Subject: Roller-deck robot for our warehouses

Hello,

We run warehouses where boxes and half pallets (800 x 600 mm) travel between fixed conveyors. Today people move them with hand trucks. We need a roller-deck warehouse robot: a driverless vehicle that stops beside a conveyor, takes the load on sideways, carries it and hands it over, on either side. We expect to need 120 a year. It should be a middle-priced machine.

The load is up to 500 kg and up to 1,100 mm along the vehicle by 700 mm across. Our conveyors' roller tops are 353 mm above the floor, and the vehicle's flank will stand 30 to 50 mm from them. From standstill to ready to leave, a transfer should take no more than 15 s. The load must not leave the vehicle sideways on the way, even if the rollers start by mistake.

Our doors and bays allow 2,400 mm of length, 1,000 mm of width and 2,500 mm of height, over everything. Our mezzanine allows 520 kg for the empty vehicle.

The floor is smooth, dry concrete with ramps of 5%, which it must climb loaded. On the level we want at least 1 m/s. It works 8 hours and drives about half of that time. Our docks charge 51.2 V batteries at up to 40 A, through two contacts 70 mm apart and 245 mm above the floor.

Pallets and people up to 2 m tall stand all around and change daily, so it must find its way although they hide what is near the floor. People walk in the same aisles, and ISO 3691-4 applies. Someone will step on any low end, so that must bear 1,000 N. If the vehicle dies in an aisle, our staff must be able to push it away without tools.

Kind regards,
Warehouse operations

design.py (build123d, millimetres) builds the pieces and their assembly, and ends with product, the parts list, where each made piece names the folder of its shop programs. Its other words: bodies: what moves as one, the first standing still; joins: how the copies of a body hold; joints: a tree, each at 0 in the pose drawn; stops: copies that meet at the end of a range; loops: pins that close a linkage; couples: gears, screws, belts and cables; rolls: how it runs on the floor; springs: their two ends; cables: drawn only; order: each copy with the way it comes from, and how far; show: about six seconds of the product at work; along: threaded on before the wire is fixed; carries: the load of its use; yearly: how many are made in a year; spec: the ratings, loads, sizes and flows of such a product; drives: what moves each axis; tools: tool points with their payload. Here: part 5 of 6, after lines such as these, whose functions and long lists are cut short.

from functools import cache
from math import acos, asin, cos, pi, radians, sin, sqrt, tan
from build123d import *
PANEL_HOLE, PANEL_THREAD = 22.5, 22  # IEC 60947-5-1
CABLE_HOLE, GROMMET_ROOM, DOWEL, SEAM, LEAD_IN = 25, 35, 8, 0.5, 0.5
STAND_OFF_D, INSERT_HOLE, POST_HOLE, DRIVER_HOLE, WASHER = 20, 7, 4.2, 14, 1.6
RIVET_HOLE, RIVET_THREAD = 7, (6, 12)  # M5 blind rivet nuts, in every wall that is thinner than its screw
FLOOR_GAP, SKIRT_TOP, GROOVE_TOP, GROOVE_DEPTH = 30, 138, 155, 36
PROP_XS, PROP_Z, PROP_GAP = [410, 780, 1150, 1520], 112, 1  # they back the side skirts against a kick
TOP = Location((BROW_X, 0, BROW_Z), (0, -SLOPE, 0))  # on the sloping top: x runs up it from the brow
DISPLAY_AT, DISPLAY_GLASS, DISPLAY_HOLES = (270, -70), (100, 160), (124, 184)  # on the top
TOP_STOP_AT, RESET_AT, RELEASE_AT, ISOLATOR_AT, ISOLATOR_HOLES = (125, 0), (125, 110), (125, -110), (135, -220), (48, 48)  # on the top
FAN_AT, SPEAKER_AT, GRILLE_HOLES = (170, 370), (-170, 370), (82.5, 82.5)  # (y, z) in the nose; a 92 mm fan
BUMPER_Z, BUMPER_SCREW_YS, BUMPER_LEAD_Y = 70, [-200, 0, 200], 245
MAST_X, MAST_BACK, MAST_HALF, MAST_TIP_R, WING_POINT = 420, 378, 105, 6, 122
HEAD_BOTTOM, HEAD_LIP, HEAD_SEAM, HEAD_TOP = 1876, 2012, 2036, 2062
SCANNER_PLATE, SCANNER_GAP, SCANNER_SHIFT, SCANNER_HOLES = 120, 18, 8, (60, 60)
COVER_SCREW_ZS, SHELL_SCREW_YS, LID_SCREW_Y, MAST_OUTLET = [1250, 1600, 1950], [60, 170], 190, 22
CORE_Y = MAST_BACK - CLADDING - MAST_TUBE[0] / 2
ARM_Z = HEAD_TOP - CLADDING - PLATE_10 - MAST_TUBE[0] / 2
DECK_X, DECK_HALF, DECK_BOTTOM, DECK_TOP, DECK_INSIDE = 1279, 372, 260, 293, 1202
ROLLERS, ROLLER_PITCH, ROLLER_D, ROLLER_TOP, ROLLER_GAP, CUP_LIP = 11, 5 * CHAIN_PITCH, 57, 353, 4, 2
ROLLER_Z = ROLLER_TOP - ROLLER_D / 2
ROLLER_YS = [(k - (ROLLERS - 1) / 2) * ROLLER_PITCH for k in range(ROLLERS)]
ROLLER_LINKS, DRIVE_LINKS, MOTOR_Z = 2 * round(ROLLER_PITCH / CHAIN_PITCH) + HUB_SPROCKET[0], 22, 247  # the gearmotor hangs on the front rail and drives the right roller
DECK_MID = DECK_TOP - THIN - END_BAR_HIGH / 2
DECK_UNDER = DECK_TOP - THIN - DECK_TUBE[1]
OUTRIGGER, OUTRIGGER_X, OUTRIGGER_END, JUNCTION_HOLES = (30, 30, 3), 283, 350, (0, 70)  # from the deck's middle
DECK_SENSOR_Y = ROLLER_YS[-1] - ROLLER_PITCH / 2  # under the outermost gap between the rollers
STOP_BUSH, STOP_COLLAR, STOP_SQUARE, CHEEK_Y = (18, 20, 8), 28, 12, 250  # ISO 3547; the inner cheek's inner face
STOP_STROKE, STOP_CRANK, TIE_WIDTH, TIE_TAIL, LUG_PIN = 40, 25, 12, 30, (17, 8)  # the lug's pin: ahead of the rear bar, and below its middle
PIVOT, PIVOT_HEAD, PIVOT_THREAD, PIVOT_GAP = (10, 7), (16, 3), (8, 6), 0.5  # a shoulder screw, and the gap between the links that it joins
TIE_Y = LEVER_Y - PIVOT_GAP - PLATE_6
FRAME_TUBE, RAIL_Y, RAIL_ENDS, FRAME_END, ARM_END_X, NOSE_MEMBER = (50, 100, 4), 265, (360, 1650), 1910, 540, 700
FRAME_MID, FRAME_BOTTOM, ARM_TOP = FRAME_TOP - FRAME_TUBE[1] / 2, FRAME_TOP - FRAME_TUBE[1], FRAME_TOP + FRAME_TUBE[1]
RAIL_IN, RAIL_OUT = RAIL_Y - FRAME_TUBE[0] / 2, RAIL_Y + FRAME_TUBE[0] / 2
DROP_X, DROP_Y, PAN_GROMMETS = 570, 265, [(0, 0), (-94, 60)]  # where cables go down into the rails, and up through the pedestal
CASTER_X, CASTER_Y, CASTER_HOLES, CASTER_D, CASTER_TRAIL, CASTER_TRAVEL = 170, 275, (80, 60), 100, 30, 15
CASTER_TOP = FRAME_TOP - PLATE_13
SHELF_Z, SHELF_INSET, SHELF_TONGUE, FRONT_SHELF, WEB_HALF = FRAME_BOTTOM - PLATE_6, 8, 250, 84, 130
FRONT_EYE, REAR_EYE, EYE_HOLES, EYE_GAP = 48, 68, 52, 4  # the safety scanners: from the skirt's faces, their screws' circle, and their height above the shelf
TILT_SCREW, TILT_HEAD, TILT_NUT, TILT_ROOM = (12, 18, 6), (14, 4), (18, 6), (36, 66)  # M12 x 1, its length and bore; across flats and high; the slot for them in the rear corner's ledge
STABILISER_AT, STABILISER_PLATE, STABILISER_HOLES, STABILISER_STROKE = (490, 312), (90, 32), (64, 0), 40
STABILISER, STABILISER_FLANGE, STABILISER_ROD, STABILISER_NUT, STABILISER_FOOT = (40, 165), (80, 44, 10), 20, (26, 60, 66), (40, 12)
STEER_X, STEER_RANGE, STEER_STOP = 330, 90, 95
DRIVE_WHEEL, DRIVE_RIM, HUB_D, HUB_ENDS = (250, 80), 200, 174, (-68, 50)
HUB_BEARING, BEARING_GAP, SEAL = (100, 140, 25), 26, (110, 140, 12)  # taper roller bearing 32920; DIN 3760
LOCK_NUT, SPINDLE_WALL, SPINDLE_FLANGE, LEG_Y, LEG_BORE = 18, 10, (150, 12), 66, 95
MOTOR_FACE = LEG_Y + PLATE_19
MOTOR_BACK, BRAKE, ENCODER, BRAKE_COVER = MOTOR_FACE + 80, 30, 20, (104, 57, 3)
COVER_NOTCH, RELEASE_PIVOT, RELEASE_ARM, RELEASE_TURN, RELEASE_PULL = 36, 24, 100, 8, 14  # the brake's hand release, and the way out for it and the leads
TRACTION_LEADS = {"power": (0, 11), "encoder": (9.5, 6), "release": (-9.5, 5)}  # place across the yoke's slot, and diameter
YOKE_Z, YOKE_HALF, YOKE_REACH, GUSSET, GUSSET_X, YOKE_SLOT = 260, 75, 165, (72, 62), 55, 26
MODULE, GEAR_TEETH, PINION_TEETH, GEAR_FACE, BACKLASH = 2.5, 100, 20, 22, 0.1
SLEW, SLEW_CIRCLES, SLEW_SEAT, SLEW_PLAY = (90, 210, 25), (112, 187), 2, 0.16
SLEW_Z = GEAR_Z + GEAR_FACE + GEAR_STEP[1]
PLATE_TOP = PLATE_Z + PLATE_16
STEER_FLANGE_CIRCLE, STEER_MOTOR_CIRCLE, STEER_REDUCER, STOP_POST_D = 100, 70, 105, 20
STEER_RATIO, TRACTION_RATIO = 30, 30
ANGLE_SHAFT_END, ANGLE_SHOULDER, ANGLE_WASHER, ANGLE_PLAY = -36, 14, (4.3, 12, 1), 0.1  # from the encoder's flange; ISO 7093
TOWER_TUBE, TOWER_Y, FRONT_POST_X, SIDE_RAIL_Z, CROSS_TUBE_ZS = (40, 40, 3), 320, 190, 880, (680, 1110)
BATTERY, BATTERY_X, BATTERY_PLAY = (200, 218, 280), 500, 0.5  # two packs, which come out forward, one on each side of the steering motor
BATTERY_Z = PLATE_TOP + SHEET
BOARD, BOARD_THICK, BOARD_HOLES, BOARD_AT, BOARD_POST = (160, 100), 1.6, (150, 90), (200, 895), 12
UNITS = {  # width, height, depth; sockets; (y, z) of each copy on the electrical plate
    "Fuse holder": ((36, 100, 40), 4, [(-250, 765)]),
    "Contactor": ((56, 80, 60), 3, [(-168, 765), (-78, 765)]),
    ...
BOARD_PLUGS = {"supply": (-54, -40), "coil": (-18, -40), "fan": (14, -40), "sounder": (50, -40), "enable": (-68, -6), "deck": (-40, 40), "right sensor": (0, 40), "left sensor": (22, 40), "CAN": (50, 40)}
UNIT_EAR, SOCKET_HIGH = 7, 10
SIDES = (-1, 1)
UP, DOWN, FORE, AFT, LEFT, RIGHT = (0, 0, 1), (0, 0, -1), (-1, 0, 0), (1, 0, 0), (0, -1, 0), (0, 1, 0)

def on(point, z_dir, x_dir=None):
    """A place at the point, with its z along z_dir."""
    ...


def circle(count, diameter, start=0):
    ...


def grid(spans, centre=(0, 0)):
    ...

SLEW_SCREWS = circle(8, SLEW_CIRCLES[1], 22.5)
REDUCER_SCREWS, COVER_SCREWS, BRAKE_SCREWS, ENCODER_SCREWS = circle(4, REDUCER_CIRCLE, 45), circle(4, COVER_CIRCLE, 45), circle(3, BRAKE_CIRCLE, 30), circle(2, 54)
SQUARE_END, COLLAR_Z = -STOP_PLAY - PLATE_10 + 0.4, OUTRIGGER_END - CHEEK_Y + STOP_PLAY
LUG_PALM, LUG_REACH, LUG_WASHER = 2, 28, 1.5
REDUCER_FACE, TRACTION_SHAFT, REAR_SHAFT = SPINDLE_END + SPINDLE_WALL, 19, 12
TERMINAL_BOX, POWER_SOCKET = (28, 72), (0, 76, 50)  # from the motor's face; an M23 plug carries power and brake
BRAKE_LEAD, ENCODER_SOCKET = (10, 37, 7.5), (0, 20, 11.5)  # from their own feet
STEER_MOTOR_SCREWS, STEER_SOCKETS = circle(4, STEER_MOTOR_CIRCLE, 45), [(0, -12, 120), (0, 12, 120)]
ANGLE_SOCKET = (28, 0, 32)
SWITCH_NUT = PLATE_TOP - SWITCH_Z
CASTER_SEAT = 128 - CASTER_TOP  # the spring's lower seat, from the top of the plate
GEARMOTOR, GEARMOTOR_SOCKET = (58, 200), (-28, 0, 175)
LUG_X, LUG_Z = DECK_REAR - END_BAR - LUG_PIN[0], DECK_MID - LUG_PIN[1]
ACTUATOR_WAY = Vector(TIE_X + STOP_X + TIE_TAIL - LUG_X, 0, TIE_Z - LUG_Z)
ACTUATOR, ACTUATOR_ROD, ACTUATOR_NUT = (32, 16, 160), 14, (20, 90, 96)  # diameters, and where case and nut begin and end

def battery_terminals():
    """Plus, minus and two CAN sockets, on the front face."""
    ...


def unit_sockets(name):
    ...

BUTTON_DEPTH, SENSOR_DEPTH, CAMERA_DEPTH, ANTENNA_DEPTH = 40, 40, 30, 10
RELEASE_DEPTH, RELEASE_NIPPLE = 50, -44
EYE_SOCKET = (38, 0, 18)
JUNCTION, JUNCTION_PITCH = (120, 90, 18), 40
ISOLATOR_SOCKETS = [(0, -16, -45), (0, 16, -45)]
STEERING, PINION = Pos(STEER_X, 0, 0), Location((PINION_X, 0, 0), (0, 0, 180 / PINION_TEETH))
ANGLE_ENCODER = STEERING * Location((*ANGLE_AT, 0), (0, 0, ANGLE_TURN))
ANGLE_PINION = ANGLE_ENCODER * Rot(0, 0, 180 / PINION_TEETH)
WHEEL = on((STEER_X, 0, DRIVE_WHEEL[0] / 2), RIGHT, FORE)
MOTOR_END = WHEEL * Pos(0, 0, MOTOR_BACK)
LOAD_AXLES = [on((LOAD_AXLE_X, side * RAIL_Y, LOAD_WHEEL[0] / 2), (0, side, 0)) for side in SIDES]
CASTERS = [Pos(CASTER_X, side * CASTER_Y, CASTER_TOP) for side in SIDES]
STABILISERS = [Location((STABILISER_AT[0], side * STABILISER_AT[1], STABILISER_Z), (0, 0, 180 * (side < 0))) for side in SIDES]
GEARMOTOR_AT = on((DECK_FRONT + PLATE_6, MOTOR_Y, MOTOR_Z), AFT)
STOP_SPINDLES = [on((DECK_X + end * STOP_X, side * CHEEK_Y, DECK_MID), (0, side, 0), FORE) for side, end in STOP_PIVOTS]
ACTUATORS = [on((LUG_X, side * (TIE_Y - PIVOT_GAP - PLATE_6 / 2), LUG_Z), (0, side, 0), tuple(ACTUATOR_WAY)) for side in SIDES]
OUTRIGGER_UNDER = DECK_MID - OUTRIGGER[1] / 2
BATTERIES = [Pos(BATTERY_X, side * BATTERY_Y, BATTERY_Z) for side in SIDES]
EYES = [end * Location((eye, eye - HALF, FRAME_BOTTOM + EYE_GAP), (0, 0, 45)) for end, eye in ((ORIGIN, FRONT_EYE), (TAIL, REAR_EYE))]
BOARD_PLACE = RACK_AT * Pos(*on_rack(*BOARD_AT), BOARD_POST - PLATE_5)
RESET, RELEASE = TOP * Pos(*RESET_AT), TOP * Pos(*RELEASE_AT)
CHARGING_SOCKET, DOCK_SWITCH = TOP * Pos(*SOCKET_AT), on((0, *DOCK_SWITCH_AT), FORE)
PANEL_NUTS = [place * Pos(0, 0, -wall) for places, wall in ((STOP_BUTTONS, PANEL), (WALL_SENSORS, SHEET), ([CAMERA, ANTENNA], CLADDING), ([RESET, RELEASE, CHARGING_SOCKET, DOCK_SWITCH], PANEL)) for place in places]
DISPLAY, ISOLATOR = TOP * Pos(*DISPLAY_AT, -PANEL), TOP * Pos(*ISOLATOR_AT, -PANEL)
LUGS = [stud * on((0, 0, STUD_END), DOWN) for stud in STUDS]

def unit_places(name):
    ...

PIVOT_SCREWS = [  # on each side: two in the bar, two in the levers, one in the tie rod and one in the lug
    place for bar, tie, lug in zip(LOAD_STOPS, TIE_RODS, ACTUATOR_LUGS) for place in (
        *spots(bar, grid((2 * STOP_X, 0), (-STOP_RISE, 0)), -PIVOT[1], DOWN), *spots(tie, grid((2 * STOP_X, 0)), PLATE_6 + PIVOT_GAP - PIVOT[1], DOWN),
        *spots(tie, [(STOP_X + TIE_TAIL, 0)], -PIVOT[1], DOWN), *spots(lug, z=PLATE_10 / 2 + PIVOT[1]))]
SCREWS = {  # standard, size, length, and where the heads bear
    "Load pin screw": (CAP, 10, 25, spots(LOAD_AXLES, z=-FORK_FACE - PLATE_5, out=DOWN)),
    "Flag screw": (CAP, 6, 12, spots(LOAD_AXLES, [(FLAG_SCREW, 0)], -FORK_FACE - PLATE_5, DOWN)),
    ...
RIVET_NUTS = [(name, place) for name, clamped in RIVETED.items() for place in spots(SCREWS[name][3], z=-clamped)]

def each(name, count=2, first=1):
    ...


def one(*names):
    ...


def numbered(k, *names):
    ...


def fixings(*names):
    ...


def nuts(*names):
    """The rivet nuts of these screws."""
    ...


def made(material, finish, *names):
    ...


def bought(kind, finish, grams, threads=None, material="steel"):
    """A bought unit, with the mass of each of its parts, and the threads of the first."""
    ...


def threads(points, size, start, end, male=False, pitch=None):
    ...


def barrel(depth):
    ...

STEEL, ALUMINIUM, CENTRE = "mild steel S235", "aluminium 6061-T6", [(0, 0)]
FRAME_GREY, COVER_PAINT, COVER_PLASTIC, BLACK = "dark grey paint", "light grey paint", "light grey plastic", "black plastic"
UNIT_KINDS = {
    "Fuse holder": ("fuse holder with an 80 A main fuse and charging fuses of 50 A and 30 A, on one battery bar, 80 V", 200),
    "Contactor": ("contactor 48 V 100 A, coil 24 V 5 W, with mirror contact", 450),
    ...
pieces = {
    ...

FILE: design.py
    **made(ALUMINIUM, "anodised aluminium", "Front rail", "Rear rail", "Scanner plate", "Levelling sleeve", "Brake cover"),
    **made(ALUMINIUM, "aluminium", "Electrical plate"),
    **made(ALUMINIUM, COVER_PAINT, "Axle keeper"),
    **made("aluminium 5052-H32", COVER_PAINT, "Deck skin", "Chain cover", "Chain comb"),
    **made("ABS", COVER_PLASTIC, "Left cover", "Right cover", "Cover boss", "Nose", "Top panel", "Tail cover", "Mast cover", "Keel cover", "Head shell", "Head lid"),
    **made("ASA", COVER_PAINT, "Front corner", "Rear scanner corner", "Rear corner"),
    **made("phenolic laminate", "#5a3a22 plastic", "Contact block", "Stud sleeve"),
    **made("copper", "silver", "Contact pad", "Contact stud"),
    **made("FR4", "green plastic", "IO board"),
    **{name: {"bought": f"{standard} M{size}x{length}"} for name, (standard, size, length, _) in SCREWS.items()},
    **{name: {"bought": f"ISO2338 {DOWEL}x20"} for name in ("Gear dowel", "Plate dowel", "Rail dowel")},
    "Cover insert": {"bought": "INSERT M6x12"},
    **{f"Load bearing {ring}": {"bought": "BEARING 6205"} for ring in ("inner", "outer")},
    **{f"Roller bearing {ring}": {"bought": "BEARING 6202"} for ring in ("inner", "outer")},
    "Board post": {"bought": f"STANDOFF M3x{BOARD_POST}"},
    "Strap nut": {"bought": "ISO4032 M6"},
    "Tilt nut": {"bought": "ISO4035 M12x1"},
    "Slot washer": {"bought": "ISO7089 M6"},
    **bought("hollow levelling screw M12 x 1 x 18, bore 6", "zinc steel", {"Tilt screw": 16}, threads(CENTRE, TILT_SCREW[0], 0, -TILT_SCREW[1], True, 1)),
    **bought("large washer ISO 7093, M4", "zinc steel", {"Angle washer": 0.8}),
    **bought("large washer ISO 7093, M6", "zinc steel", {"Lever washer": 3}),
    **bought("conical spring washer DIN 6796, M6", "zinc steel", {"Lug washer": 1.5}, material="spring steel"),
    **bought("tinned copper cable lug 10 mm2, M6", "silver", {"Cable lug": 6}, material="copper"),
    **bought("low-head shoulder screw 10 x 7, M8", "steel", {"Pivot screw": 11}, threads(CENTRE, PIVOT_THREAD[0], -PIVOT[1], -PIVOT[1] - PIVOT_THREAD[1], True)),
    **bought("blind rivet nut M5, knurled, small countersunk head, grip 2.5 to 4.5", "zinc steel", {"Rivet nut": 2}, threads(CENTRE, 5, -RIVET_THREAD[0], -RIVET_THREAD[1])),
    **bought("wrapped plain bush 18 x 20 x 8, steel lined with PTFE", "steel", {"Stop bush": 4}),
    **bought("crest-to-crest wave spring 15 x 20, free length 7, 12 N/mm", "steel", {"Axle spring": 2}, material="spring steel"),
    **bought("sealing cap 30 x 6, rubber on a steel cup", "black rubber", {"Cap plug": 9}, material="rubber NBR"),
    **bought("split cable bush 90 mm, for three cables", "black rubber", {"Cable bush": 100}, material="rubber EPDM"),
    **bought("self-adhesive EPDM foam tape 30 x 6", "black rubber", {"Strap pad": 5}, material="foam"),
    **bought("open grommet for a 25 mm hole in 3 mm", "black rubber", {"Arm grommet": 3}, material="rubber EPDM"),
    **bought("long grommet for a 25 mm hole in 12.5 mm", "black rubber", {"Head grommet": 5}, material="rubber EPDM"),
    **bought("long grommet for a 25 mm hole in 16 mm", "black rubber", {"Plate grommet": 6}, material="rubber EPDM"),
    **bought("long grommet for a 25 mm hole in 22 mm", "black rubber", {"Mast grommet": 8}, material="rubber EPDM"),
    "Stud clip": {"bought": "circlip DIN 471, 12 x 1", "finish": "blackened steel", "material": "spring steel", "grams": 0.5, "flexible": True},
    "Cap seal": {"bought": "ORING 135x2.5", "material": "rubber NBR"},
    **bought("open grommet for a 25 mm hole in 4 mm", "black rubber", {"Rail grommet": 3}, material="rubber EPDM"),
    **bought("open grommet for a 25 mm hole in 1.5 mm", "black rubber", {"Pan grommet": 2}, material="rubber EPDM"),
    **bought("press-on tyre 150 x 40, polyurethane on a steel band, 500 kg", "black plastic", {"Load tyre": 800}),
    **bought("press-on tyre 250 x 80, polyurethane on a steel band, 1200 kg", "black plastic", {"Drive tyre": 3600}),
    **bought(f"sprung swivel caster 100 mm, 150 kg, preloaded to 400 N, 20 N/mm, {CASTER_TRAVEL} mm of travel", "zinc steel", {"Caster plate": 600, "Caster slide": 300, "Caster spring": 150, "Caster fork": 550, "Caster wheel": 450}),
    **bought("taper roller bearing 32920", "steel", {"Bearing cone": 750, "Bearing cup": 400}),
    **bought("shaft seal DIN 3760, 110 x 140 x 12", "black rubber", {"Hub seal": 90}, material="rubber NBR"),
    **bought("lock nut M100 x 2 with face holes and axial locking screws", "steel", {"Lock nut": 700}, threads(CENTRE, HUB_BEARING[0], 0, LOCK_NUT, pitch=2)),
    **bought("planetary reducer 80 mm, 30:1, 110 Nm, 176 peak, 220 in an emergency stop, splined shaft", "steel", {"Traction reducer": 1900, "Traction output": 700, "Traction input": 300},
             threads(REDUCER_SCREWS, 6, REDUCER_FACE, REDUCER_FACE + 14)),
    **bought("servo motor 48 V 1200 W, 3000 rpm, 3.8 Nm", "black paint", {"Traction motor": 4200, "Traction rotor": 1600},
             threads(COVER_SCREWS + BRAKE_SCREWS, 4, MOTOR_BACK - MOTOR_FACE, MOTOR_BACK - MOTOR_FACE - 10)),
    **bought("spring-applied brake 24 V 20 W, 6 Nm, with hand release", "zinc steel", {"Brake magnet": 800, "Brake disc": 100, "Brake lever": 60}, threads(ENCODER_SCREWS, 3, BRAKE, BRAKE - 8)),
    **bought("safety encoder 5 V, sine and cosine, 1024 lines, keyed hollow shaft", BLACK, {"Encoder case": 60, "Encoder disc": 20}, material="aluminium"),
    **bought("crossed roller slewing ring bearing 90 x 210 x 25, sealed", "steel", {"Slewing outer ring": 3000, "Slewing inner ring": 1900}, threads(SLEW_SCREWS, 8, SLEW[2], 0)),
    **bought("planetary reducer 80 mm with flange, 30:1, 110 Nm", "steel", {"Steering reducer": 2000, "Steering output": 600, "Steering input": 200},
             threads(STEER_MOTOR_SCREWS, 5, STEER_REDUCER, STEER_REDUCER - 12)),
    **bought("servo motor 48 V 400 W, 1.27 Nm, with multi-turn absolute encoder", "black paint", {"Steering motor": 1000, "Steering rotor": 400}),
    **bought("multi-turn absolute safety encoder 58 mm, 24 V 2 W, keyed shaft with a shoulder and an end thread", BLACK, {"Angle shaft": 60, "Angle encoder": 350},
             threads(CENTRE, 4, ANGLE_SHAFT_END, ANGLE_SHAFT_END + 12), "aluminium"),
    **bought("inductive proximity sensor M12, flush, 4 mm range, 24 V", "steel", {"Limit switch": 40}, threads(CENTRE, 12, 0, SWITCH_NUT, True, 1)),
    **bought("brushless planetary gear motor 48 V 200 W, 50:1, 25 Nm, 2000 N on the shaft, with Hall sensors and brake", "black paint", {"Roller motor": 2700, "Roller motor shaft": 400}),
    **{name: part for name, links in (("Roller chain", ROLLER_LINKS), ("Drive chain", DRIVE_LINKS))
       for part in bought(f"roller chain 083, {links} links with a connecting link", "steel", {name: round(5.6 * links)}).values()},
    **bought(f"self-locking linear actuator 24 V 30 W, {STOP_STROKE} mm, 500 N, push-only anti-pinch nut, holds 1200 N, with a signal at each end", "black paint",
             {"Stop actuator": 450, "Actuator rod": 100}, material="aluminium"),
    **bought(f"self-locking linear actuator with flange, foot and driver, 24 V 30 W, {STABILISER_STROKE} mm, 1000 N, holds 4000 N, with a signal for up and for contact", "black paint",
             {"Stabiliser": 900, "Stabiliser rod": 350}, threads(grid(STABILISER_HOLES), 6, 0, -STABILISER_FLANGE[2]), "aluminium"),
    **bought("laser sensor M12, 24 V, 2 mm spot, with background suppression", "steel", {"Deck sensor": 30}, threads(CENTRE, 12, 0, OUTRIGGER[1], True, 1)),
    **bought("junction box, six M12 ports", BLACK, {"Junction box": 240}, material="PA6"),
    **bought("LiFePO4 battery 25.6 V 60 Ah for two in series, with protection, thermistors and CAN", "#30343a paint", {"Battery": 15500}),
    **{name: part for unit, (kind, grams) in UNIT_KINDS.items() for name, part in bought(kind, "#4a5058 paint", {unit: grams}, material="aluminium").items()},
    **bought("navigation laser scanner 24 V 12 W, 360 degrees", COVER_PAINT, {"Navigation scanner": 1500}, threads(grid(SCANNER_HOLES, (SCANNER_SHIFT, 0)), 5, 0, 10), "aluminium"),
    **bought("safety laser scanner 24 V 4 W, 275 degrees", BLACK, {"Safety scanner": 670}, threads(circle(3, EYE_HOLES), 5, 0, 10), "aluminium"),
    **bought("dome camera, powered over Ethernet, 4 W", "dark grey plastic", {"Camera": 150}, barrel(CAMERA_DEPTH), "PC"),
    **bought("dome antenna 2.4 and 5 GHz", COVER_PLASTIC, {"Antenna": 80}, barrel(ANTENNA_DEPTH), "PC"),
    **bought("emergency stop button 24 V, two break contacts", "#c0281e plastic", {"Stop button": 90}, barrel(BUTTON_DEPTH), "PA6"),
    **bought("push button 24 V, one make contact", "#2458b0 plastic", {"Reset button": 40}, barrel(BUTTON_DEPTH), "PA6"),
    **bought("twist-lock pull handle with Bowden cable and a 24 V contact", "#d8b820 plastic", {"Release handle": 90, "Release knob": 40}, barrel(RELEASE_DEPTH), "PA6"),
    **bought("ultrasonic sensor 24 V 1 W", COVER_PLASTIC, {"Wall sensor": 120}, barrel(SENSOR_DEPTH), "PBT"),
    **bought("touch-proof charging socket 60 V 30 A, two poles and a pilot contact, with cap", BLACK, {"Charging socket": 60}, barrel(BUTTON_DEPTH), "PA6"),
    **bought("coded magnetic safety switch 24 V, 0.4 A", BLACK, {"Dock switch": 50}, barrel(SENSOR_DEPTH), "PBT"),
    **bought("panel nut M22 x 1", BLACK, {"Panel nut": 4}, threads(CENTRE, PANEL_THREAD, 0, -5, pitch=1), "PA6"),
    **bought("touch display 7 inch, 24 V 6 W", BLACK, {"Display": 650}, threads(grid(DISPLAY_HOLES), 4, 0, -9), "aluminium"),
    **bought("battery isolator switch 60 V 100 A", BLACK, {"Isolator": 250}, threads(grid(ISOLATOR_HOLES), 4, 0, -9), "PA6"),
    **bought("fan 92 mm, 24 V 3 W", BLACK, {"Fan": 100}, threads(grid(GRILLE_HOLES), 4, 0, -9), "PBT"),
    **bought("warning sounder 24 V 5 W", BLACK, {"Speaker": 200}, threads(grid(GRILLE_HOLES), 4, 0, -9), "ABS"),
    **bought("safety contact bumper 24 V, foam on an aluminium carrier, switches after 10 mm, 35 mm of overtravel", "black rubber", {"Bumper": 1500}, threads([(y, 0) for y in BUMPER_SCREW_YS], 5, 0, 9), "aluminium"),
}

# Bodies and joints

HANDS, ENDS = list(enumerate(("left", "right"), 1)), list(enumerate(("front", "rear"), 1))
ROLLER_NUMBERS = range(1, ROLLERS + 1)
bodies = {
    "frame": each("Chassis rail"),
    "yoke": [*one("Yoke top", "Yoke floor", "Yoke leg", "Cable bush", "Spindle", "Lock nut", "Traction reducer", "Traction motor", "Brake magnet", "Encoder case", "Brake cover", "Steering gear", "Slewing inner ring"),
             *each("Yoke gusset"), *each("Bearing cone"), *each("Gear dowel"),
             *fixings("Spindle screw", "Traction reducer screw", "Traction motor screw", "Brake screw", "Encoder screw", "Brake cover screw", "Inner ring screw", "Target screw")],
    "drive wheel": [*one("Drive hub", "Drive tyre", "Hub seal", "Drive cap", "Cap seal", "Cap plug", "Traction output"), *each("Bearing cup"), *fixings("Drive cap screw")],
    "traction rotor": one("Traction rotor", "Traction input", "Brake disc", "Encoder disc"),
    "pinion": one("Steering pinion", "Steering output", "Pinion set screw"),
    "steering rotor": one("Steering rotor", "Steering input"),
    "angle pinion": one("Angle pinion", "Angle shaft", "Angle washer", "Angle end screw"),
    "brake lever": one("Brake lever"),
    "release knob": one("Release knob"),
    "drive sprocket": one("Drive sprocket", "Roller motor shaft", "Sprocket set screw"),
    **{f"roller {k}": [*numbered(k, "Roller tube", "Sprocket hub", "End cup", "Roller bearing inner"), f"Roller bearing outer-{k + ROLLERS}"] for k in ROLLER_NUMBERS},
    **{f"{hand} load wheel": [*numbered(k, "Load hub", "Load tyre"), *each("Load bearing outer", 2, 2 * k - 1)] for k, hand in HANDS},
    **{f"{hand} caster {part}": [f"Caster {part}-{k}"] for k, hand in HANDS for part in ("slide", "fork", "wheel")},
    **{f"{hand} {end} arm": numbered(2 * k - 2 + n, "Stop arm", "Stop spindle", "Stop lever", "Lever washer", "Lever screw") + [f"Pivot screw-{6 * k - 4 + n}"] for k, hand in HANDS for n, end in ENDS},
    **{f"{hand} bar": [f"Load stop-{k}", *each("Pivot screw", 2, 6 * k - 5)] for k, hand in HANDS},
    **{f"{hand} tie rod": [f"Tie rod-{k}", f"Pivot screw-{6 * k - 1}"] for k, hand in HANDS},
    **{f"{hand} actuator": [f"Stop actuator-{k}"] for k, hand in HANDS},
    **{f"{hand} actuator rod": [f"Actuator rod-{k}"] for k, hand in HANDS},
    **{f"{hand} stabiliser rod": [f"Stabiliser rod-{k}"] for k, hand in HANDS},
}


def joint(name, base, moves, place, axis, span=None, kind="hinge"):
    return {"name": name, "type": kind, "on": base, "moves": moves, "at": list(place.position), "axis": list(axis)} | ({"range": span} if span else {})


def stop_joints(k, hand):
    """The actuator's slide drives two parallelograms: the levers with the tie rod, and the arms with the bar."""
    pins = PIVOT_SCREWS[6 * k - 6:]
    return [
        joint(f"{hand} actuator", "frame", f"{hand} actuator", ACTUATORS[k - 1], RIGHT),
        joint(f"{hand} stop", f"{hand} actuator", f"{hand} actuator rod", ACTUATORS[k - 1] * Pos(ACTUATOR[2] - 7, 0), ACTUATOR_WAY.normalized(), [0, STOP_STROKE], "slide"),
        *[joint(f"{hand} {end} arm", "frame", f"{hand} {end} arm", STOP_SPINDLES[2 * k - 3 + n] * Pos(0, 0, COLLAR_Z / 2), RIGHT) for n, end in ENDS],
        joint(f"{hand} bar", f"{hand} rear arm", f"{hand} bar", pins[1] * Pos(0, 0, -PIVOT[1] / 2), RIGHT),
        joint(f"{hand} tie rod", f"{hand} rear arm", f"{hand} tie rod", pins[3] * Pos(0, 0, -PIVOT[1] / 2), RIGHT),
    ]


def stop_loops(k, hand):
    closed = ((0, "bar", "front arm"), (2, "tie rod", "front arm"), (4, "actuator rod", "tie rod"))
    return [{"between": [f"{hand} {link}" for link in links], "at": list((PIVOT_SCREWS[6 * k - 6 + pin] * Pos(0, 0, -PIVOT[1] / 2)).position), "axis": list(RIGHT)} for pin, *links in closed]


joints = [
    joint("steer", "frame", "yoke", STEERING * Pos(0, 0, SLEW_Z + SLEW[2] / 2), UP, [-STEER_RANGE, STEER_RANGE]),  # the stop posts stand 5 degrees beyond
    joint("traction", "yoke", "drive wheel", WHEEL, LEFT),
    joint("traction rotor", "yoke", "traction rotor", WHEEL * Pos(0, 0, MOTOR_FACE), LEFT),
    joint("pinion", "frame", "pinion", PINION * Pos(0, 0, PLATE_TOP), UP),
    joint("steering rotor", "frame", "steering rotor", PINION * Pos(0, 0, PLATE_TOP + STEER_REDUCER), UP),
    joint("angle pinion", "frame", "angle pinion", ANGLE_PINION * Pos(0, 0, PLATE_TOP), UP),
    joint("brake release", "frame", "release knob", RELEASE, Plane(TOP).z_dir, [0, RELEASE_PULL], "slide") | {"holds_by": one("Release knob", "Release handle")},
    joint("brake lever", "yoke", "brake lever", MOTOR_END * Pos(0, 0, RELEASE_PIVOT), AFT),
    joint("rollers", "frame", "drive sprocket", GEARMOTOR_AT, AFT),
    *[joint(f"roller {k}", "frame", f"roller {k}", Pos(DECK_X, y, ROLLER_Z), AFT) for k, y in enumerate(ROLLER_YS, 1)],
    *[joint(f"{hand} load wheel", "frame", f"{hand} load wheel", LOAD_AXLES[k - 1], LEFT) for k, hand in HANDS],
    *[joint(f"{hand} caster travel", "frame", f"{hand} caster slide", CASTERS[k - 1] * Pos(0, 0, CASTER_SEAT + 20), UP, [0, CASTER_TRAVEL], "slide") for k, hand in HANDS],
    *[joint(f"{hand} caster swivel", f"{hand} caster slide", f"{hand} caster fork", CASTERS[k - 1] * Pos(0, 0, CASTER_SEAT - 12), UP) for k, hand in HANDS],
    *[joint(f"{hand} caster wheel", f"{hand} caster fork", f"{hand} caster wheel", CASTERS[k - 1] * Pos(CASTER_TRAIL, 0, CASTER_D / 2 - CASTER_TOP), LEFT) for k, hand in HANDS],
    *[link for hand in HANDS for link in stop_joints(*hand)],
    *[joint(f"{hand} stabiliser", "frame", f"{hand} stabiliser rod", STABILISERS[k - 1], DOWN, [0, STABILISER_STROKE], "slide") for k, hand in HANDS],
]


def chained(follower, driver, belt):
    """A roller that a chain turns from its neighbour, or from the gearmotor."""
    return {"follows": f"roller {follower}", "drive": f"roller {driver}" if driver else "rollers", "belt": belt,
            "between": [f"Sprocket hub-{follower}", f"Sprocket hub-{driver}" if driver else "Drive sprocket-1"]}

couples = [
    {"follows": "traction rotor", "drive": "traction", "ratio": TRACTION_RATIO, "between": one("Traction input", "Traction output"), "unit": True},
    {"follows": "pinion", "drive": "steer", "ratio": -GEAR_TEETH / PINION_TEETH, "between": one("Steering pinion", "Steering gear")},
    {"follows": "steering rotor", "drive": "pinion", "ratio": STEER_RATIO, "between": one("Steering input", "Steering output"), "unit": True},
    {"follows": "angle pinion", "drive": "steer", "ratio": -GEAR_TEETH / PINION_TEETH, "between": one("Angle pinion", "Steering gear")},
    {"follows": "brake lever", "drive": "brake release", "ratio": RELEASE_TURN / RELEASE_PULL, "cable": True},
    chained(ROLLERS, None, "Drive chain-1"),
    *[chained(k, k + 1, f"Roller chain-{k}") for k in range(ROLLERS - 1, 0, -1)],
]

# Joins. The frames have MAG fillet welds, pan and chain cover TIG stitches; ABS is bonded to ABS with solvent cement, and to the tread with polyurethane.


def joined(kind, guests, hosts):
    """The longer list is dealt out evenly over the shorter."""
    count = max(len(guests), len(hosts))
    return [[guests[k * len(guests) // count], hosts[k * len(hosts) // count], kind] for k in range(count)]


def welded(guests, *hosts):
    return [pair for group in hosts for pair in joined("weld", guests, group)]


RAILS, ARMS = each("Chassis rail"), each("Chassis arm")
FRONT_POSTS, REAR_POSTS = one("Left front post", "Right front post"), one("Left rear post", "Right rear post")
MEMBERS, INNER_CHEEKS, OUTER_CHEEKS = ["Wall member-1", *each("Post member")], each("Fork cheek"), each("Fork cheek", 2, 3)
STAND_OFFS, FORK_STAND_OFFS = each("Skirt stand-off", 4) + each("Short stand-off", 4), one("Fork stand-off", "Short fork stand-off")
joins = [
    *welded(MEMBERS, RAILS[:1], RAILS[1:]), *welded(ARMS, RAILS, one("Nose member")), *welded(RAILS, INNER_CHEEKS, OUTER_CHEEKS),
    *welded(each("Fork web", 4), INNER_CHEEKS, OUTER_CHEEKS), *welded(each("Cross member"), INNER_CHEEKS[:1], INNER_CHEEKS[1:]), *welded(FORK_STAND_OFFS, OUTER_CHEEKS),
    *welded(each("Caster pad"), ARMS), *welded(each("Deck post", 4), each("Post member")), *welded(each("Plate boss", 4), ARMS), *welded(each("Dowel boss"), ARMS),
    *welded(STAND_OFFS, RAILS), *welded(each("Skirt prop", 8), RAILS), *welded(one("End web"), one("Nose member")), *welded(each("End web"), one("Front shelf", "Rear shelf")),
    *welded(each("Deck sleeve", 4), each("Post member")), *welded(each("Lifting lug", 4), RAILS), *welded(each("Stabiliser plate"), RAILS), *welded(each("Shelf strut"), ARMS, one("Front shelf")),
    *welded(one("Rear shelf"), OUTER_CHEEKS, ["Cross member-2"]), *welded(one("Yoke leg", "Yoke floor"), one("Yoke top")), *welded(each("Yoke gusset"), one("Yoke top"), one("Yoke leg")),
    *welded(FRONT_POSTS, each("Tower foot"), each("Tower rail"), one("Brow")), *welded(REAR_POSTS, each("Tower foot"), each("Tower rail"), one("Ridge"), one("Tower tie"), ["Tower tie-2"]),
    *welded(one("Mast pad"), ["Tower rail-2"]), *welded(one("Mast flange", "Mast arm"), one("Mast core")), *welded([*one("Head plate", "Lid pad"), *each("Head stand-off")], one("Mast arm")),
    *welded(each("Deck tube", 4), one("Front bar"), one("Rear bar"), one("Saddle"), ["Saddle-2"]), *welded(each("Outrigger", 4), ["Deck tube-1", "Deck tube-4"]),
    *welded(each("Stop cheek", 8), each("Outrigger", 4)), *welded(each("Actuator lug"), one("Rear bar")), *welded(each("Stop arm", 4), each("Stop spindle", 4)),
    *welded(each("Pedestal half"), one("Pan")), *welded(one("Axle keeper", "Chain comb"), one("Chain cover")), *welded(each("Tail post", 4), one("Tail tread")), *welded(each("Corner tab"), one("Front scanner corner")),
    *joined("braze", each("Contact stud"), each("Contact pad")),
    *joined("glue", each("Cover boss", 8), one("Left cover", "Right cover")), *joined("glue", one("Tail tread"), one("Tail cover")), *joined("glue", one("Keel cover"), one("Mast cover")),
    *joined("glue", each("Strap pad", 4), each("Battery strap", 4)),
    # Rivet nuts are upset behind their walls by the setting tool
    *joined("crimp", nuts("Wall screw"), one("Wall member")), *joined("crimp", nuts("Pan screw"), [*RAILS, *each("Post member"), *each("Cross member")]),
    *joined("crimp", nuts("Contact block screw"), one("Nose member")), *joined("crimp", nuts("Nose screw"), one("Nose member", "Brow")), *joined("crimp", nuts("Top screw"), one("Brow")),
    *joined("crimp", nuts("Electrical plate screw"), each("Tower tie") * 3), *joined("crimp", nuts("Mast cover screw"), one("Mast core")),
    *joined("crimp", nuts("Skin screw"), ["Deck tube-1", "Deck tube-4"] * 4), *joined("crimp", nuts("Junction box screw"), each("Deck tube", 2, 2)),
    *joined("press", each("Cover insert", 8), each("Cover boss", 8)), *joined("press", each("Board post", 4), one("Electrical plate")),
    *joined("press", each("Load tyre"), each("Load hub")), *joined("press", each("Load bearing outer", 4), each("Load hub")),
    *joined("press", [*one("Drive tyre", "Hub seal"), *each("Bearing cup")], one("Drive hub")),
    *joined("press", one("Cap plug", "Cable bush"), one("Drive cap", "Slewing inner ring")), *joined("press", each("Stop bush", 8), each("Stop cheek", 8)),
    *joined("press", each("Gear dowel"), one("Yoke top")), *joined("press", each("Plate dowel"), each("Dowel boss")), *joined("press", each("Rail dowel", 4), one("Front bar", "Rear bar")),
    *joined("press", each("Sprocket hub", ROLLERS), each("Roller tube", ROLLERS)), *joined("press", each("End cup", ROLLERS), each("Roller tube", ROLLERS)),
    *joined("press", each("Roller bearing inner", ROLLERS), each("Sprocket hub", ROLLERS)), *joined("press", each("Roller bearing outer", ROLLERS, ROLLERS + 1), each("End cup", ROLLERS)),
]

# Order of assembly


def put(names, way=None, travel=60):
    return {"put": [names] if isinstance(names, str) else names} | ({"from": list(way), "travel": travel} if way else {})


def led(name, *moves):
    return put(name) | {"path": [list(move) for move in moves]}


def driven(*names, first=0, count=None, every=1, through=0):
    """Screws go in along their own axes, some through a tube on the way: one step for each direction."""
    steps = {}
    for name in names:
        for copy, place in list(zip(fixings(name), SCREWS[name][3]))[first::every][:count]:
            steps.setdefault((tuple(round(v, 4) for v in Plane(place).z_dir), SCREWS[name][2] + through + 5), []).append(copy)
    return [put(group, *move) for move, group in steps.items()]


def by_halves(name):
    """Screws that stand on both sides of something."""
    return [*driven(name, every=2), *driven(name, first=1, every=2)]


def riveted(*names):
    """The rivet nuts of these screws, which are set after coating: one step for each direction."""
    steps = {}
    for copy, place in zip(nuts(*names), [place for name, place in RIVET_NUTS if name in names]):
        steps.setdefault(tuple(round(v, 4) for v in Plane(place).z_dir), []).append(copy)
    return [put(group, way, RIVET_THREAD[1] + 3) for way, group in steps.items()]


def group(name, *steps):
    return {"group": name, "steps": list(steps)}


def rings(name, k):
    return numbered(k, f"{name} bearing outer", f"{name} bearing inner")


def panel_fitting(name, nut):
    out = Plane(PANEL_NUTS[nut - 1]).z_dir
    return [put(name, out), put(f"Panel nut-{nut}", -out, 45)]


def load_wheel(k, hand):
    out = Vector(0, SIDES[k - 1], 0)
    return [
        group(f"{hand} load wheel", put(f"Load hub-{k}"), put(f"Load tyre-{k}", out), put(rings("Load", 2 * k - 1), -out), put(f"Load sleeve-{k}", out), put(rings("Load", 2 * k), out)),
        put(f"@{hand} load wheel", DOWN, 160), put(each("Load spacer", 2, 2 * k - 1), DOWN), put(f"Load pin-{k}", -out, 90), put(f"Pin flag-{k}", -out, 20),
        put([f"Caster {part}-{k}" for part in ("plate", "slide", "spring", "fork", "wheel")], DOWN, 200),
    ]


def roller(k):
    return [
        group(f"hub {k}", put(f"Sprocket hub-{k}"), put(rings("Roller", k), FORE, 20)),
        group(f"cup {k}", put(f"End cup-{k}"), put(rings("Roller", k + ROLLERS), AFT, 20), put(f"Roller axle-{k}", FORE, 40)),
        group(f"roller {k}", put(f"Roller tube-{k}"), put(f"@hub {k}", FORE, 60), put(f"@cup {k}", AFT, 40), put(f"Axle spring-{k}", AFT, 25)),
    ]


def load_stop(k, hand):
    out, pair, pins = Vector(0, SIDES[k - 1], 0), 2 * k - 1, each("Pivot screw", 6, 6 * k - 5)
    return [
        put(numbered(k, "Stop actuator", "Actuator rod"), DOWN, 50), put(pins[5], out, 20),
        put(each("Stop bush", 4, 4 * k - 3), out, 15), *[group(f"arm {n}", put(f"Stop spindle-{n}"), put(f"Stop arm-{n}", out, 20)) for n in (pair, pair + 1)],
        group(f"{hand} stop", put(f"Load stop-{k}"), *[put(f"@arm {n}", -out, 20) for n in (pair, pair + 1)], put(pins[:2], -out, 20)), put(f"@{hand} stop", out, 140),
        put(each("Stop lever", 2, pair), -out, 20), put(each("Lever washer", 2, pair), -out, 10), *driven("Lever screw", first=pair - 1, count=2),
        put(f"Tie rod-{k}", DOWN, 40), put(pins[2:5], -out, 20),
    ]


def tilt_screw(k):
    return [group(f"tilt {k}", put(f"Tilt screw-{k}"), put(f"Tilt nut-{k}", UP, 25)), put(f"@tilt {k}", DOWN, 25)]


def battery(k):
    """A pack and its two half straps pass beside the steering motor."""
    side = SIDES[k - 1]
    return [
        led(f"Battery-{k}", (0, 0, 30), (-40, 0, 0), (0, side * 48, 40), (-700, 0, 0)),
        *[step for n in (k + 2, k) for step in (group(f"strap {n}", put(f"Battery strap-{n}"), put(f"Strap pad-{n}", DOWN, 20)), led(f"@strap {n}", (0, 0, 30), (0, side * 35, 0), (-700, 0, 0)))],
    ]


def side_cover(k, hand):
    inward, cover = (0, -SIDES[k - 1], 0), f"{hand.title()} cover-1"
    return [group(f"{hand} side", put(cover), put(each("Cover boss", 4, 4 * k - 3), inward), put(each("Cover insert", 4, 4 * k - 3), inward, 20), *panel_fitting(f"Stop button-{k}", k)),
            put(f"@{hand} side", (0, SIDES[k - 1], 0), 100)]


TOP_OUT, UP_THE_TOP = Plane(TOP).z_dir, Plane(TOP).x_dir
# Once welded, the chassis stands on trestles by its four lugs, so that what goes in from below is reached; the skirt closes it last.
chassis = [
    put(RAILS), put(MEMBERS, UP, 120), put(ARMS, UP), put("Nose member-1", FORE), put([*INNER_CHEEKS, *OUTER_CHEEKS], DOWN, 120), put([*each("Fork web", 4), *each("Cross member")], UP, 120),
    put(each("Caster pad"), DOWN), put([*each("Deck post", 4), *each("Plate boss", 4), *each("Dowel boss")], UP),
    *[put([*STAND_OFFS[4 * k - 4:4 * k], *each("Skirt prop", 4, 4 * k - 3), FORK_STAND_OFFS[k - 1]], (0, side, 0)) for k, side in enumerate(SIDES, 1)],
    put([*each("Deck sleeve", 4), *each("Lifting lug", 4), *each("Stabiliser plate"), *each("Shelf strut")], DOWN, 120),
    put(one("End web", "Rear shelf"), DOWN), put("Front shelf-1", DOWN), put("End web-2", UP), put(each("Plate dowel"), UP, 20),
    put(each("Rail grommet"), UP, 10), put(["Rail grommet-3", "Rail grommet-5"], RIGHT, 10), put("Rail grommet-4", LEFT, 10),
    *[step for hand in HANDS for step in load_wheel(*hand)], *driven("Load pin screw", "Flag screw", "Caster screw"),
    *[put(numbered(k, "Stabiliser", "Stabiliser rod"), DOWN, 200) for k, _ in HANDS], *driven("Stabiliser screw"),
]
drive_unit = [
    group("hub", put("Drive hub-1"), put("Drive tyre-1", LEFT, 120), put("Bearing cup-1", LEFT), put("Bearing cup-2", RIGHT), put("Bearing cone-2", RIGHT), put("Hub seal-1", RIGHT, 20)),
    group("cap", put("Drive cap-1"), put("Cap seal-1") | {"in_place": "opened"}, put("Cap plug-1", LEFT, 15)),
    group("wheel", put("Spindle-1"), put(one("Traction reducer", "Traction output", "Traction input"), RIGHT, 180), *driven("Traction reducer screw"), put("@hub", LEFT, 150),
          put("Bearing cone-1", LEFT, 80), put("Lock nut-1", LEFT), put("@cap", LEFT, 50), *driven("Drive cap screw")),
    group("motor", put(one("Traction motor", "Traction rotor")), put(one("Brake magnet", "Brake disc", "Brake lever"), RIGHT), *driven("Brake screw"), put(one("Encoder case", "Encoder disc"), RIGHT, 30),
          *driven("Encoder screw"), put("Brake cover-1", RIGHT, 70), *driven("Brake cover screw")),
    group("steering drive", put(one("Steering reducer", "Steering output", "Steering input")), put("Steering pinion-1", DOWN, 50), *driven("Pinion set screw")),
    group("drive unit", put("Yoke top-1"), put(one("Yoke leg", "Yoke floor"), DOWN), put(each("Yoke gusset"), RIGHT, 100), put("@wheel", LEFT, 150), *driven("Spindle screw"), put("@motor", RIGHT, 100),
          *driven("Traction motor screw"), put(each("Gear dowel"), UP, 20), put("Steering gear-1", UP, 30), *driven("Target screw"), put(one("Slewing inner ring", "Slewing outer ring"), UP, 30),
          *driven("Inner ring screw"), put("Cable bush-1", UP, 30), put("Drive plate-1", UP, 30), *driven("Outer ring screw"), put(each("Plate grommet"), UP, 25),
          put(each("Stop post"), DOWN, 80), *driven("Stop post screw"), put(each("Limit switch"), UP, 50),
          put("@steering drive", UP, 80), *driven("Steering reducer screw"), put(one("Steering motor", "Steering rotor"), UP, 40), *driven("Steering motor screw"),
          put(one("Angle encoder", "Angle shaft"), UP, 50), *driven("Angle encoder screw"), put("Angle pinion-1", DOWN, 60), put("Angle washer-1", DOWN, 25), *driven("Angle end screw", through=15)),
    put("@drive unit", UP, 350), *driven("Drive plate screw"),
]
housing = [
    group("tower", put(each("Tower foot")), put([*FRONT_POSTS, *REAR_POSTS], UP), put([*each("Tower rail"), *each("Tower tie")], UP, 600), put(one("Brow", "Ridge", "Mast pad"), UP, 100)),
    put("@tower", UP, 250), *by_halves("Tower screw"), *riveted("Wall screw", "Pan screw", "Contact block screw", "Nose screw", "Top screw", "Electrical plate screw"),
    group("wall", put("Rear wall-1"), *panel_fitting("Wall sensor-1", 4), *panel_fitting("Wall sensor-2", 5)), led("@wall", UP_THE_TOP * 48, (0, 0, 1100)), *driven("Wall screw"),
    *[step for k in range(1, 7) for step in tilt_screw(k)], put("Safety scanner-1", LEFT, 100), put("Safety scanner-2", UP, 90), *driven("Safety scanner screw"),
    *[step for hand in HANDS for step in side_cover(*hand)], *driven("Side cover screw", through=TOWER_TUBE[0]),
    group("pan", put("Pan-1"), put(each("Pedestal half"), UP), put(each("Pan grommet"), UP, 10)), led("@pan", (0, 0, 120), (100, 0, 0), (0, 0, 1000)), *driven("Pan screw"),
    group("tail", put("Tail tread-1"), put(each("Tail post", 4), DOWN), put("Tail cover-1", UP, 120)), put("@tail", UP, 180), *driven("Tail screw"),
]
deck = [
    group("roller drive", put(one("Roller motor", "Roller motor shaft")), put("Drive sprocket-1", FORE, 40), *driven("Sprocket set screw"), put("Motor plate-1", FORE, 40), *driven("Gearmotor screw")),
    group("deck", put(each("Deck tube", 4)), put("Front bar-1", FORE), put("Rear bar-1", AFT), put([*each("Saddle"), *each("Outrigger", 4), *each("Actuator lug")], DOWN), put(each("Stop cheek", 8), UP),
          *riveted("Skin screw", "Junction box screw"), put(each("Rail dowel"), FORE, 20),
          put(each("Rail dowel", 2, 3), AFT, 20), put("Rear rail-1", AFT, 20), *driven("Rear rail screw"), put("Front rail-1", FORE, 30), *driven("Front rail screw"),
          put("@roller drive", DOWN, 80), put(each("Slot washer"), AFT, 10), *driven("Motor plate screw"),
          *[step for hand in HANDS for step in load_stop(*hand)], put([*each("Deck sensor", 4), "Junction box-1"], DOWN, 40), *driven("Junction box screw"),
          put("Deck skin-1", UP, 90), *driven("Skin screw"), *[step for k in ROLLER_NUMBERS for step in (*roller(k), put(f"@roller {k}", UP))], *driven("Axle screw"),
          # Each chain is laid round its sprockets in the open trough, and closed on top by its connecting link
          put([*each("Roller chain", ROLLERS - 1), "Drive chain-1"]) | {"in_place": "threaded"},
          group("chain cover", put("Chain cover-1"), put(one("Axle keeper", "Chain comb"), DOWN)), put("@chain cover", UP, 80), *driven("Keeper screw", through=10), put("Sprocket guard-1", DOWN),
          *driven("Chain cover screw", "Guard screw")),
    put(each("Deck shim", 4), UP, 20), led("@deck", (0, 0, 150), (100, 0, 0), (0, 0, 900)), *driven("Deck screw"),
]
skirts = [
    group("steel corner", put("Front scanner corner-1"), put(each("Corner tab"), UP, 70)), led("@steel corner", (0, 0, -22), (-110, -110, 0)), *driven("Corner tab screw"),
    *[put(corner, Vector(end) + side, 150) for corner, end, side in zip(one("Front corner", "Rear scanner corner", "Rear corner"), (FORE, AFT, AFT), (RIGHT, RIGHT, LEFT))], *driven("Corner screw", through=SHELF_Z - FLOOR_GAP),
    group("front skirt", put("Front skirt-1"), put("Bumper-1", FORE, 20), *driven("Bumper screw")), put("@front skirt", FORE), put("Rear skirt-1", AFT), put("Left skirt-1", LEFT), put("Right skirt-1", RIGHT, 90),
    *driven("Skirt screw", "End skirt screw"),
]
electrics = [
    group("electrics", put("Electrical plate-1"), put(each("Board post", 4), AFT, 20), put([*[copy for name, unit in UNITS.items() for copy in each(name, len(unit[2]))], "IO board-1"], FORE, 20),
          *driven("Unit screw", "Board screw")),
    led("@electrics", (-50, 0, 0), (0, 0, 600)), *driven("Electrical plate screw"),
    led("Battery tray-1", (0, 0, 260), (-700, 0, 0)), *battery(1), *battery(2), put(each("Strap nut"), LEFT, 10), *driven("Strap lip screw"), *driven("Strap screw", through=25),
]
mast = [
    group("mast", put("Mast flange-1"), put("Mast core-1", UP), put("Mast arm-1", UP), put(one("Head plate", "Lid pad"), UP), put(each("Head stand-off"), DOWN), *riveted("Mast cover screw"),
          put(one("Head grommet", "Arm grommet"), UP, 20)),
    put("@mast", UP, 350), *driven("Mast screw"), put("Mast grommet-1", DOWN, 30), put("Mast cover-1", UP, 1050), *driven("Mast cover screw"), led("Keel cover-1", (0, -40, 0), (-120, 0, 0)),
    group("head", put("Head shell-1"), *panel_fitting("Camera-1", 6)), led("@head", (0, -650, 0)), *driven("Head screw"),
    group("lid", put("Head lid-1"), *panel_fitting("Antenna-1", 7)), put("@lid", UP), *driven("Lid screw"),
    group("scanner", put("Scanner plate-1"), put("Navigation scanner-1", UP, 40), *driven("Scanner screw")), put(each("Levelling sleeve", 3), UP, 20), put("@scanner", UP, 40), *driven("Levelling screw"),
]
closing = [
    group("top", put("Top panel-1"), put(one("Display", "Isolator"), -TOP_OUT, 30), *driven("Control screw"), *panel_fitting("Stop button-3", 3), *panel_fitting("Reset button-1", 8),
          *panel_fitting(one("Release handle", "Release knob"), 9), *panel_fitting("Charging socket-1", 10)),
    led("@top", (0, 0, 80), (0, -800, 0)), *driven("Top screw", "Ridge screw"),
    *[group(f"pad {k}", put(f"Contact stud-{k}"), put(f"Contact pad-{k}", FORE, 20)) for k in (1, 2)],
    put(each("Stud sleeve"), AFT), put("Contact block-1", FORE, 30), *driven("Contact block screw"), put("@pad 1", FORE, 100), put("@pad 2", FORE, 100),
    put(each("Stud clip")) | {"in_place": "opened"}, put(each("Cable lug"), AFT, 10), put(each("Lug washer"), AFT, 10), *driven("Contact screw"),
    group("nose", put("Nose-1"), put(one("Fan", "Speaker"), AFT), *driven("Grille screw"), *panel_fitting("Dock switch-1", 11)), put("@nose", FORE, 250), *driven("Nose screw"),
]

# Cables

RED, DARK, ORANGE, GREY, YELLOW, VIOLET, GREEN = [f"{colour} plastic" for colour in ("#b02018", "black", "#e07010", "grey", "#d8b820", "#6a3d9a", "#2e8b57")]
FREE_SOCKETS = {(name, copy): iter([place * Pos(x, y, z + SOCKET_HIGH) for x, y, z in unit_sockets(name)]) for name in UNITS for copy, place in enumerate(unit_places(name), 1)}
OVER_BATTERY, UNDER_RAIL = BATTERY_Z + BATTERY[2] + 80, SIDE_RAIL_Z - 55  # cables rise in the middle or at the sides, and cross above the packs' ways out


def stem(place, length):
    """A cable leaves its plug straight, along the place's z."""
    return [place.position, (place * Pos(0, 0, length)).position]


def plug(name, x, copy=1):
    """The next free socket of a unit, or a plug of the board, and the stem from it forward to x."""
    place = BOARD_PLACE * Pos(*BOARD_PLUGS[name], BOARD_THICK) if name in BOARD_PLUGS else next(FREE_SOCKETS[name, copy])
    return stem(place, place.position.X - x)


def behind(place, depth, length=30):
    return stem(place * on((0, 0, -depth), DOWN), length)


def terminal(pack, k, x):
    place = BATTERIES[pack - 1] * on(battery_terminals()[k], FORE) * Pos(0, 0, SOCKET_HIGH)
    return stem(place, place.position.X - x)


def risen(way, y=None):
    """The cable goes on across to y, and up."""
    x, last, z = tuple(way[-1])
    return [*way, (x, last, OVER_BATTERY)] if y is None else [*way, (x, y, z), (x, y, OVER_BATTERY)]


def cable(d, finish, start, end, on_yoke=False, ends=(None, None), bend=3.5):
    """The cable runs along start and back along end, bent to so many diameters at each corner. What lies under the cable bush may turn with the yoke, and its ends may be on bodies of their own."""
    corners = [Vector(corner) for corner in (*start, *end[::-1])]
    ways = [(b - a).normalized() for a, b in zip(corners, corners[1:])]
    points = [(corners[0], ways[0])]
    for corner, before, after in zip(corners[1:], ways, ways[1:]):
        if (reach := bend * d * tan(radians(before.get_angle(after)) / 2)) > 0.5:
            points += [(corner - before * reach, before), (corner + after * reach, after)]
    points.append((corners[-1], ways[-1]))
    carriers = ["yoke" if on_yoke and point.Z < PLATE_TOP + 60 else "frame" for point, _ in points]
    carriers[0], carriers[-1] = ends[0] or carriers[0], ends[1] or carriers[-1]
    return {"d": d, "finish": finish, "through": [[body, list(point), list(way)] for body, (point, way) in zip(carriers, points)]}


def patch(d, finish, x, source, load, copies=(1, 1)):
    return cable(d, finish, plug(source, x, copies[0]), plug(load, x, copies[1]))


def on_motor(*points):
    return [(MOTOR_END * Pos(*point)).position for point in points]


def through_ring(lead, finish, start, end, **words):
    """From points on the traction motor, along the yoke's slot and up through the slewing ring; the bow above takes the twist."""
    across, d = TRACTION_LEADS[lead]
    x = STEER_X - across
    return cable(d, finish, [*on_motor(*start), (x, 0, YOKE_Z + 6), (x, 0, PLATE_TOP + 40), (x - 45, 0, PLATE_TOP + 170), (x, 0, OVER_BATTERY)], end, True, **words)


def traction_cables():
    slot, back = YOKE_Z + 6 - DRIVE_WHEEL[0] / 2, MOTOR_FACE - MOTOR_BACK
    power, encoder, release = back + POWER_SOCKET[2], BRAKE + ENCODER_SOCKET[2], TRACTION_LEADS["release"][0]
    brake, box = BRAKE_LEAD[0], POWER_SOCKET[1] - 7
    return [
        through_ring("power", ORANGE, [(0, POWER_SOCKET[1] + SOCKET_HIGH, power), (0, slot, power)], plug("Traction drive", 400)),
        cable(4, GREY, on_motor((brake, BRAKE_LEAD[1] + SOCKET_HIGH, BRAKE_LEAD[2]), (brake, box, BRAKE_LEAD[2])), on_motor((brake, box, back + TERMINAL_BOX[1])), True),
        through_ring("encoder", GREEN, [(0, ENCODER_SOCKET[1] + SOCKET_HIGH, encoder), (0, box, encoder), (TRACTION_LEADS["encoder"][0], slot, encoder)], plug("Traction drive", 415)),
        through_ring("release", DARK, [(release, RELEASE_ARM, RELEASE_PIVOT - 2), (release, RELEASE_ARM, -17), (release, slot, -60)], behind(RELEASE, -RELEASE_NIPPLE, 70),
                     ends=("brake lever", "release knob"), bend=7),
    ]


def along_rail(side, shift=0):
    return [(DROP_X, side * DROP_Y + shift, FRAME_MID), (DROP_X, side * DROP_Y + shift, OVER_BATTERY), (DROP_X - 90, side * DROP_Y + shift, OVER_BATTERY)]


def down_mast(shift, z=ARM_Z, inward=0):
    x, y = MAST_X + shift, CORE_Y + MAST_OUTLET - inward
    return [(x, CORE_Y - 25, z), (x, y, z), (x, y, UNDER_RAIL + inward), (x, TOWER_Y - 50, UNDER_RAIL + inward)]


def isolator_lead(k):
    return stem(ISOLATOR * on(ISOLATOR_SOCKETS[k], DOWN) * Pos(0, 0, SOCKET_HIGH), 60)


def pad_lead(k):
    return risen([(LUGS[k] * Pos(0, LUG_REACH, 4.5)).position])


def eye_lead(k):
    return stem(EYES[k] * on((EYE_SOCKET[0] - 2 + SOCKET_HIGH, 0, EYE_SOCKET[2]), AFT), 24)


def tail_lead():
    """It lies on the right skirt's props, and enters the rail from outside."""
    y, z = RAIL_OUT + 26, PROP_Z + STAND_OFF_D / 2 + 2.5
    return [*eye_lead(1), (FRAME_END + 20, y, z), (DECK_X + 70, y, z), (DECK_X, y, FRAME_MID), (DECK_X, RAIL_Y + 5, FRAME_MID), *along_rail(1, 5)]


PORT_Z, UNDER_DECK, SENSOR_LEAD_Z = DECK_UNDER - JUNCTION[2] / 2, DECK_UNDER - 4.5, OUTRIGGER_UNDER - 9


def port(side, k, y):
    """From a port of the junction box up to the tubes, and outward over the pedestal's rim to y."""
    plug_end = JUNCTION[1] / 2 + SOCKET_HIGH
    return [(DECK_X + k * JUNCTION_PITCH, side * out, z) for out, z in ((plug_end, PORT_Z), (plug_end + 25, PORT_Z), (plug_end + 55, UNDER_DECK), (y, UNDER_DECK))]


def sensor_lead(side, end):
    """It crosses above the tie rod."""
    way = [(8.5, DECK_SENSOR_Y, SENSOR_LEAD_Z), (45, DECK_SENSOR_Y, SENSOR_LEAD_Z), (70, CHEEK_Y + 8, DECK_MID), (70, TIE_Y - 25, DECK_MID), (105, 175, UNDER_DECK)]
    return cable(4.5, GREY, [(DECK_X + end * (OUTRIGGER_X - x), side * y, z) for x, y, z in way], port(side, min(end, 0), 175))


def actuator_lead(k, hand):
    start = stem(ACTUATORS[k - 1] * on((ACTUATOR[1] + 20, 0, -ACTUATOR[0] / 2), DOWN), 30)
    return cable(5, GREY, [*start, (LUG_X - 100, SIDES[k - 1] * 155, UNDER_DECK)], port(SIDES[k - 1], 1, 155), ends=(f"{hand} actuator", None))


def roller_lead():
    x, y = DECK_X + PAN_GROMMETS[1][0], PAN_GROMMETS[1][1]
    start = stem(GEARMOTOR_AT * on(GEARMOTOR_SOCKET, FORE) * Pos(0, 0, SOCKET_HIGH), 80)
    return [*start, (x, start[1].Y, UNDER_DECK), (x, y, UNDER_DECK), (x, y, FRAME_MID), (DECK_X, -y, FRAME_MID), (DECK_X, -RAIL_Y, FRAME_MID), *along_rail(-1)]


def deck_lead():
    """A loop under the pan lets the deck be lifted by 400 before its plug is drawn."""
    loop = [(0, 0), (50, -150), (120, -150), (120, 120), (4, 170), (4, RAIL_Y - 3)]
    return [(DECK_X, 0, DECK_UNDER - JUNCTION[2] - SOCKET_HIGH), *[(DECK_X + x, y, FRAME_MID) for x, y in loop], *along_rail(1, -3)]


def stabiliser_lead(k):
    """It passes outside the drive plate."""
    return risen(stem(STABILISERS[k - 1] * Pos(0, 0, STABILISER[1] + SOCKET_HIGH), 30), SIDES[k - 1] * (TOWER_Y + 50))


# Rails
#   51.2 V: two packs in series, 60 Ah, 100 A peak; through the 80 A fuse and the isolator to the power block, on 16 mm2.
#   51.2 V switched: from the power block through contactors 1 and 2 in series, 100 A; to the three drives, which limit their own inrush.
#   24 V: converter, 12.5 A; to computer, safety controller, network switch, navigation scanner, board, and the logic and brakes of the three drives. The board makes its own 3.3 V, 1 A.
#   24 V enabled, 3 A: from the board through two relay contacts of the safety controller and back; to the bridges of the load stops. Two more contacts feed the stabilisers.
#   Charging, 40 A: both pads are dead until the board closes the charge contactor, through the dock switch; plus goes on through the 50 A fuse to the battery's side of the isolator.
#     With the isolator off, the charger reaches nothing but the packs; the 24 V rail falls, and the charge contactor opens.
#   Charging by hand, 25 A: from the socket on the top through the 30 A fuse to the packs, by no contactor, so that a charger wakes packs whose protection has cut out.
# Motors
#   Traction motor, 29 A, 58 A peak, and its 24 V brake, whose lead goes to the motor's terminal box: traction drive, one cable of 3 x 4 + 2 x 0.5 mm2.
#   Traction encoder: traction drive, repeated to the safety controller. Both cables end in ferrules at the drive, and draw out through the yoke.
#   Steering motor, 10 A, 21 A peak, its encoder and the two limit switches: steering drive, a cable each.
#   Roller motor, 6 A, with Hall sensors and brake: roller drive, one cable along the left rail.
#   Two stop actuators, 1.25 A, their four end signals and four deck sensors: the board's bridges and inputs, by one cable along the right rail and the junction box.
#   Two stabilisers, 1.25 A, with their own drivers: the safety controller, a cable each for supply, command and signals.
# Safety
#   Emergency stop: three stop buttons and the bumper, two channels each. The safety controller opens contactors 1 and 2 and the supply of load stops and stabilisers, and the brakes close.
#   Nothing then starts until the reset button on the top is pressed.
#   Protective stop: two safety scanners, whose fields take in both flanks whenever a load stop or stabiliser moves. Their supply is cut at once, the motors brake to a standstill,
#   safe torque off follows at all three drives, and the robot goes on by itself 2 s after the field is clear.
#   The traction encoder and the angle encoder on the steering gear choose the scanners' fields and limit the speed: 0.05 m/s while the front field is muted for docking.
#   If the angle encoder and the steering motor's own encoder differ by 3 degrees, a protective stop follows.
#   No travel while the charge contactor's mirror contact reports it closed, the socket's pilot reports a plug, the brake release is pulled, or a load stop or stabiliser is not up.
#   No transfer until that side's stop is down and both stabilisers stand on the floor, where they switch off at 200 N.
#   No stop rises while the wall sensor on its side sees a load overhang, and one that isn't up after 4 s sinks again: the rollers then centre the load, or hand it back.
#   The first deck sensor that a load reaches on the far side slows the rollers to 0.05 m/s before it meets the stop.
# Signals
#   CAN: both packs, computer, roller drive, traction drive, steering drive, board.
#   Ethernet, from the switch: computer, safety controller, navigation scanner, and with power radio and camera, 9 W in all. Antenna: radio. Display: computer.
#   Fan, sounder and two wall sensors: the board's outputs and inputs.
# Every plug locks. The ties that bundle the cables and hold them to tower, deck and chassis aren't drawn, and a cable of several cores is drawn as one
cables = [
    cable(9, RED, terminal(1, 0, 350), plug("Fuse holder", 350)),
    cable(9, RED, terminal(1, 1, 356), terminal(2, 0, 356)),
    cable(9, DARK, terminal(2, 1, 350), plug("Power block", 350)),
    cable(8, DARK, pad_lead(1), plug("Charge contactor", 400)),
    cable(8, RED, pad_lead(0), plug("Charge contactor", 400)),
    patch(8, DARK, 475, "Charge contactor", "Power block"),
    patch(9, RED, 485, "Power block", "Contactor", (1, 1)),
    patch(9, RED, 470, "Contactor", "Power block", (2, 1)),
    patch(8, RED, 455, "Charge contactor", "Fuse holder"),
    cable(6, RED, behind(CHARGING_SOCKET * Pos(0, -6), BUTTON_DEPTH, 60), plug("Fuse holder", 440)),
    cable(6, DARK, behind(CHARGING_SOCKET * Pos(0, 6), BUTTON_DEPTH, 60), plug("Power block", 440)),
    patch(9, RED, 488, "Contactor", "Contactor", (1, 2)),
    cable(9, RED, isolator_lead(0), plug("Fuse holder", 400)),
    cable(9, RED, isolator_lead(1), plug("Power block", 415)),
    patch(7, DARK, 500, "Power block", "Converter"),
    patch(11, ORANGE, 440, "Power block", "Traction drive"),
    patch(8, ORANGE, 495, "Power block", "Steering drive"),
    patch(7, ORANGE, 428, "Power block", "Roller drive"),
    patch(6, DARK, 505, "Converter", "supply"),
    patch(5, DARK, 478, "Converter", "Safety controller"),
    patch(5, DARK, 462, "Converter", "Computer"),
    patch(5, DARK, 490, "Converter", "Network switch"),
    *[patch(5, DARK, x, "Converter", drive) for x, drive in ((446, "Roller drive"), (454, "Traction drive"), (512, "Steering drive"))],
    cable(5, DARK, [(MAST_X, -6, HEAD_TOP), (MAST_X, -6, ARM_Z - 6), *down_mast(0, ARM_Z - 6, 6)], plug("Converter", 470)),
    patch(5, YELLOW, 470, "Safety controller", "Contactor", (1, 1)),
    patch(5, YELLOW, 500, "Safety controller", "Contactor", (1, 2)),
    patch(5, YELLOW, 484, "Safety controller", "enable"),
    patch(4, YELLOW, 492, "Safety controller", "Charge contactor"),
    cable(4, GREY, risen(behind(DOCK_SWITCH * Pos(5, 0), SENSOR_DEPTH, 20)), plug("coil", 425)),
    cable(4, GREY, risen(behind(DOCK_SWITCH * Pos(-5, 0), SENSOR_DEPTH, 20)), plug("Charge contactor", 425)),
    *traction_cables(),
    *[patch(5, YELLOW, x, drive, "Safety controller") for x, drive in ((500, "Traction drive"), (494, "Steering drive"), (476, "Roller drive"))],
    cable(6, YELLOW, risen(stem(ANGLE_ENCODER * Pos(0, 0, PLATE_TOP) * on(ANGLE_SOCKET, AFT) * Pos(0, 0, SOCKET_HIGH), 70)), plug("Safety controller", 400)),
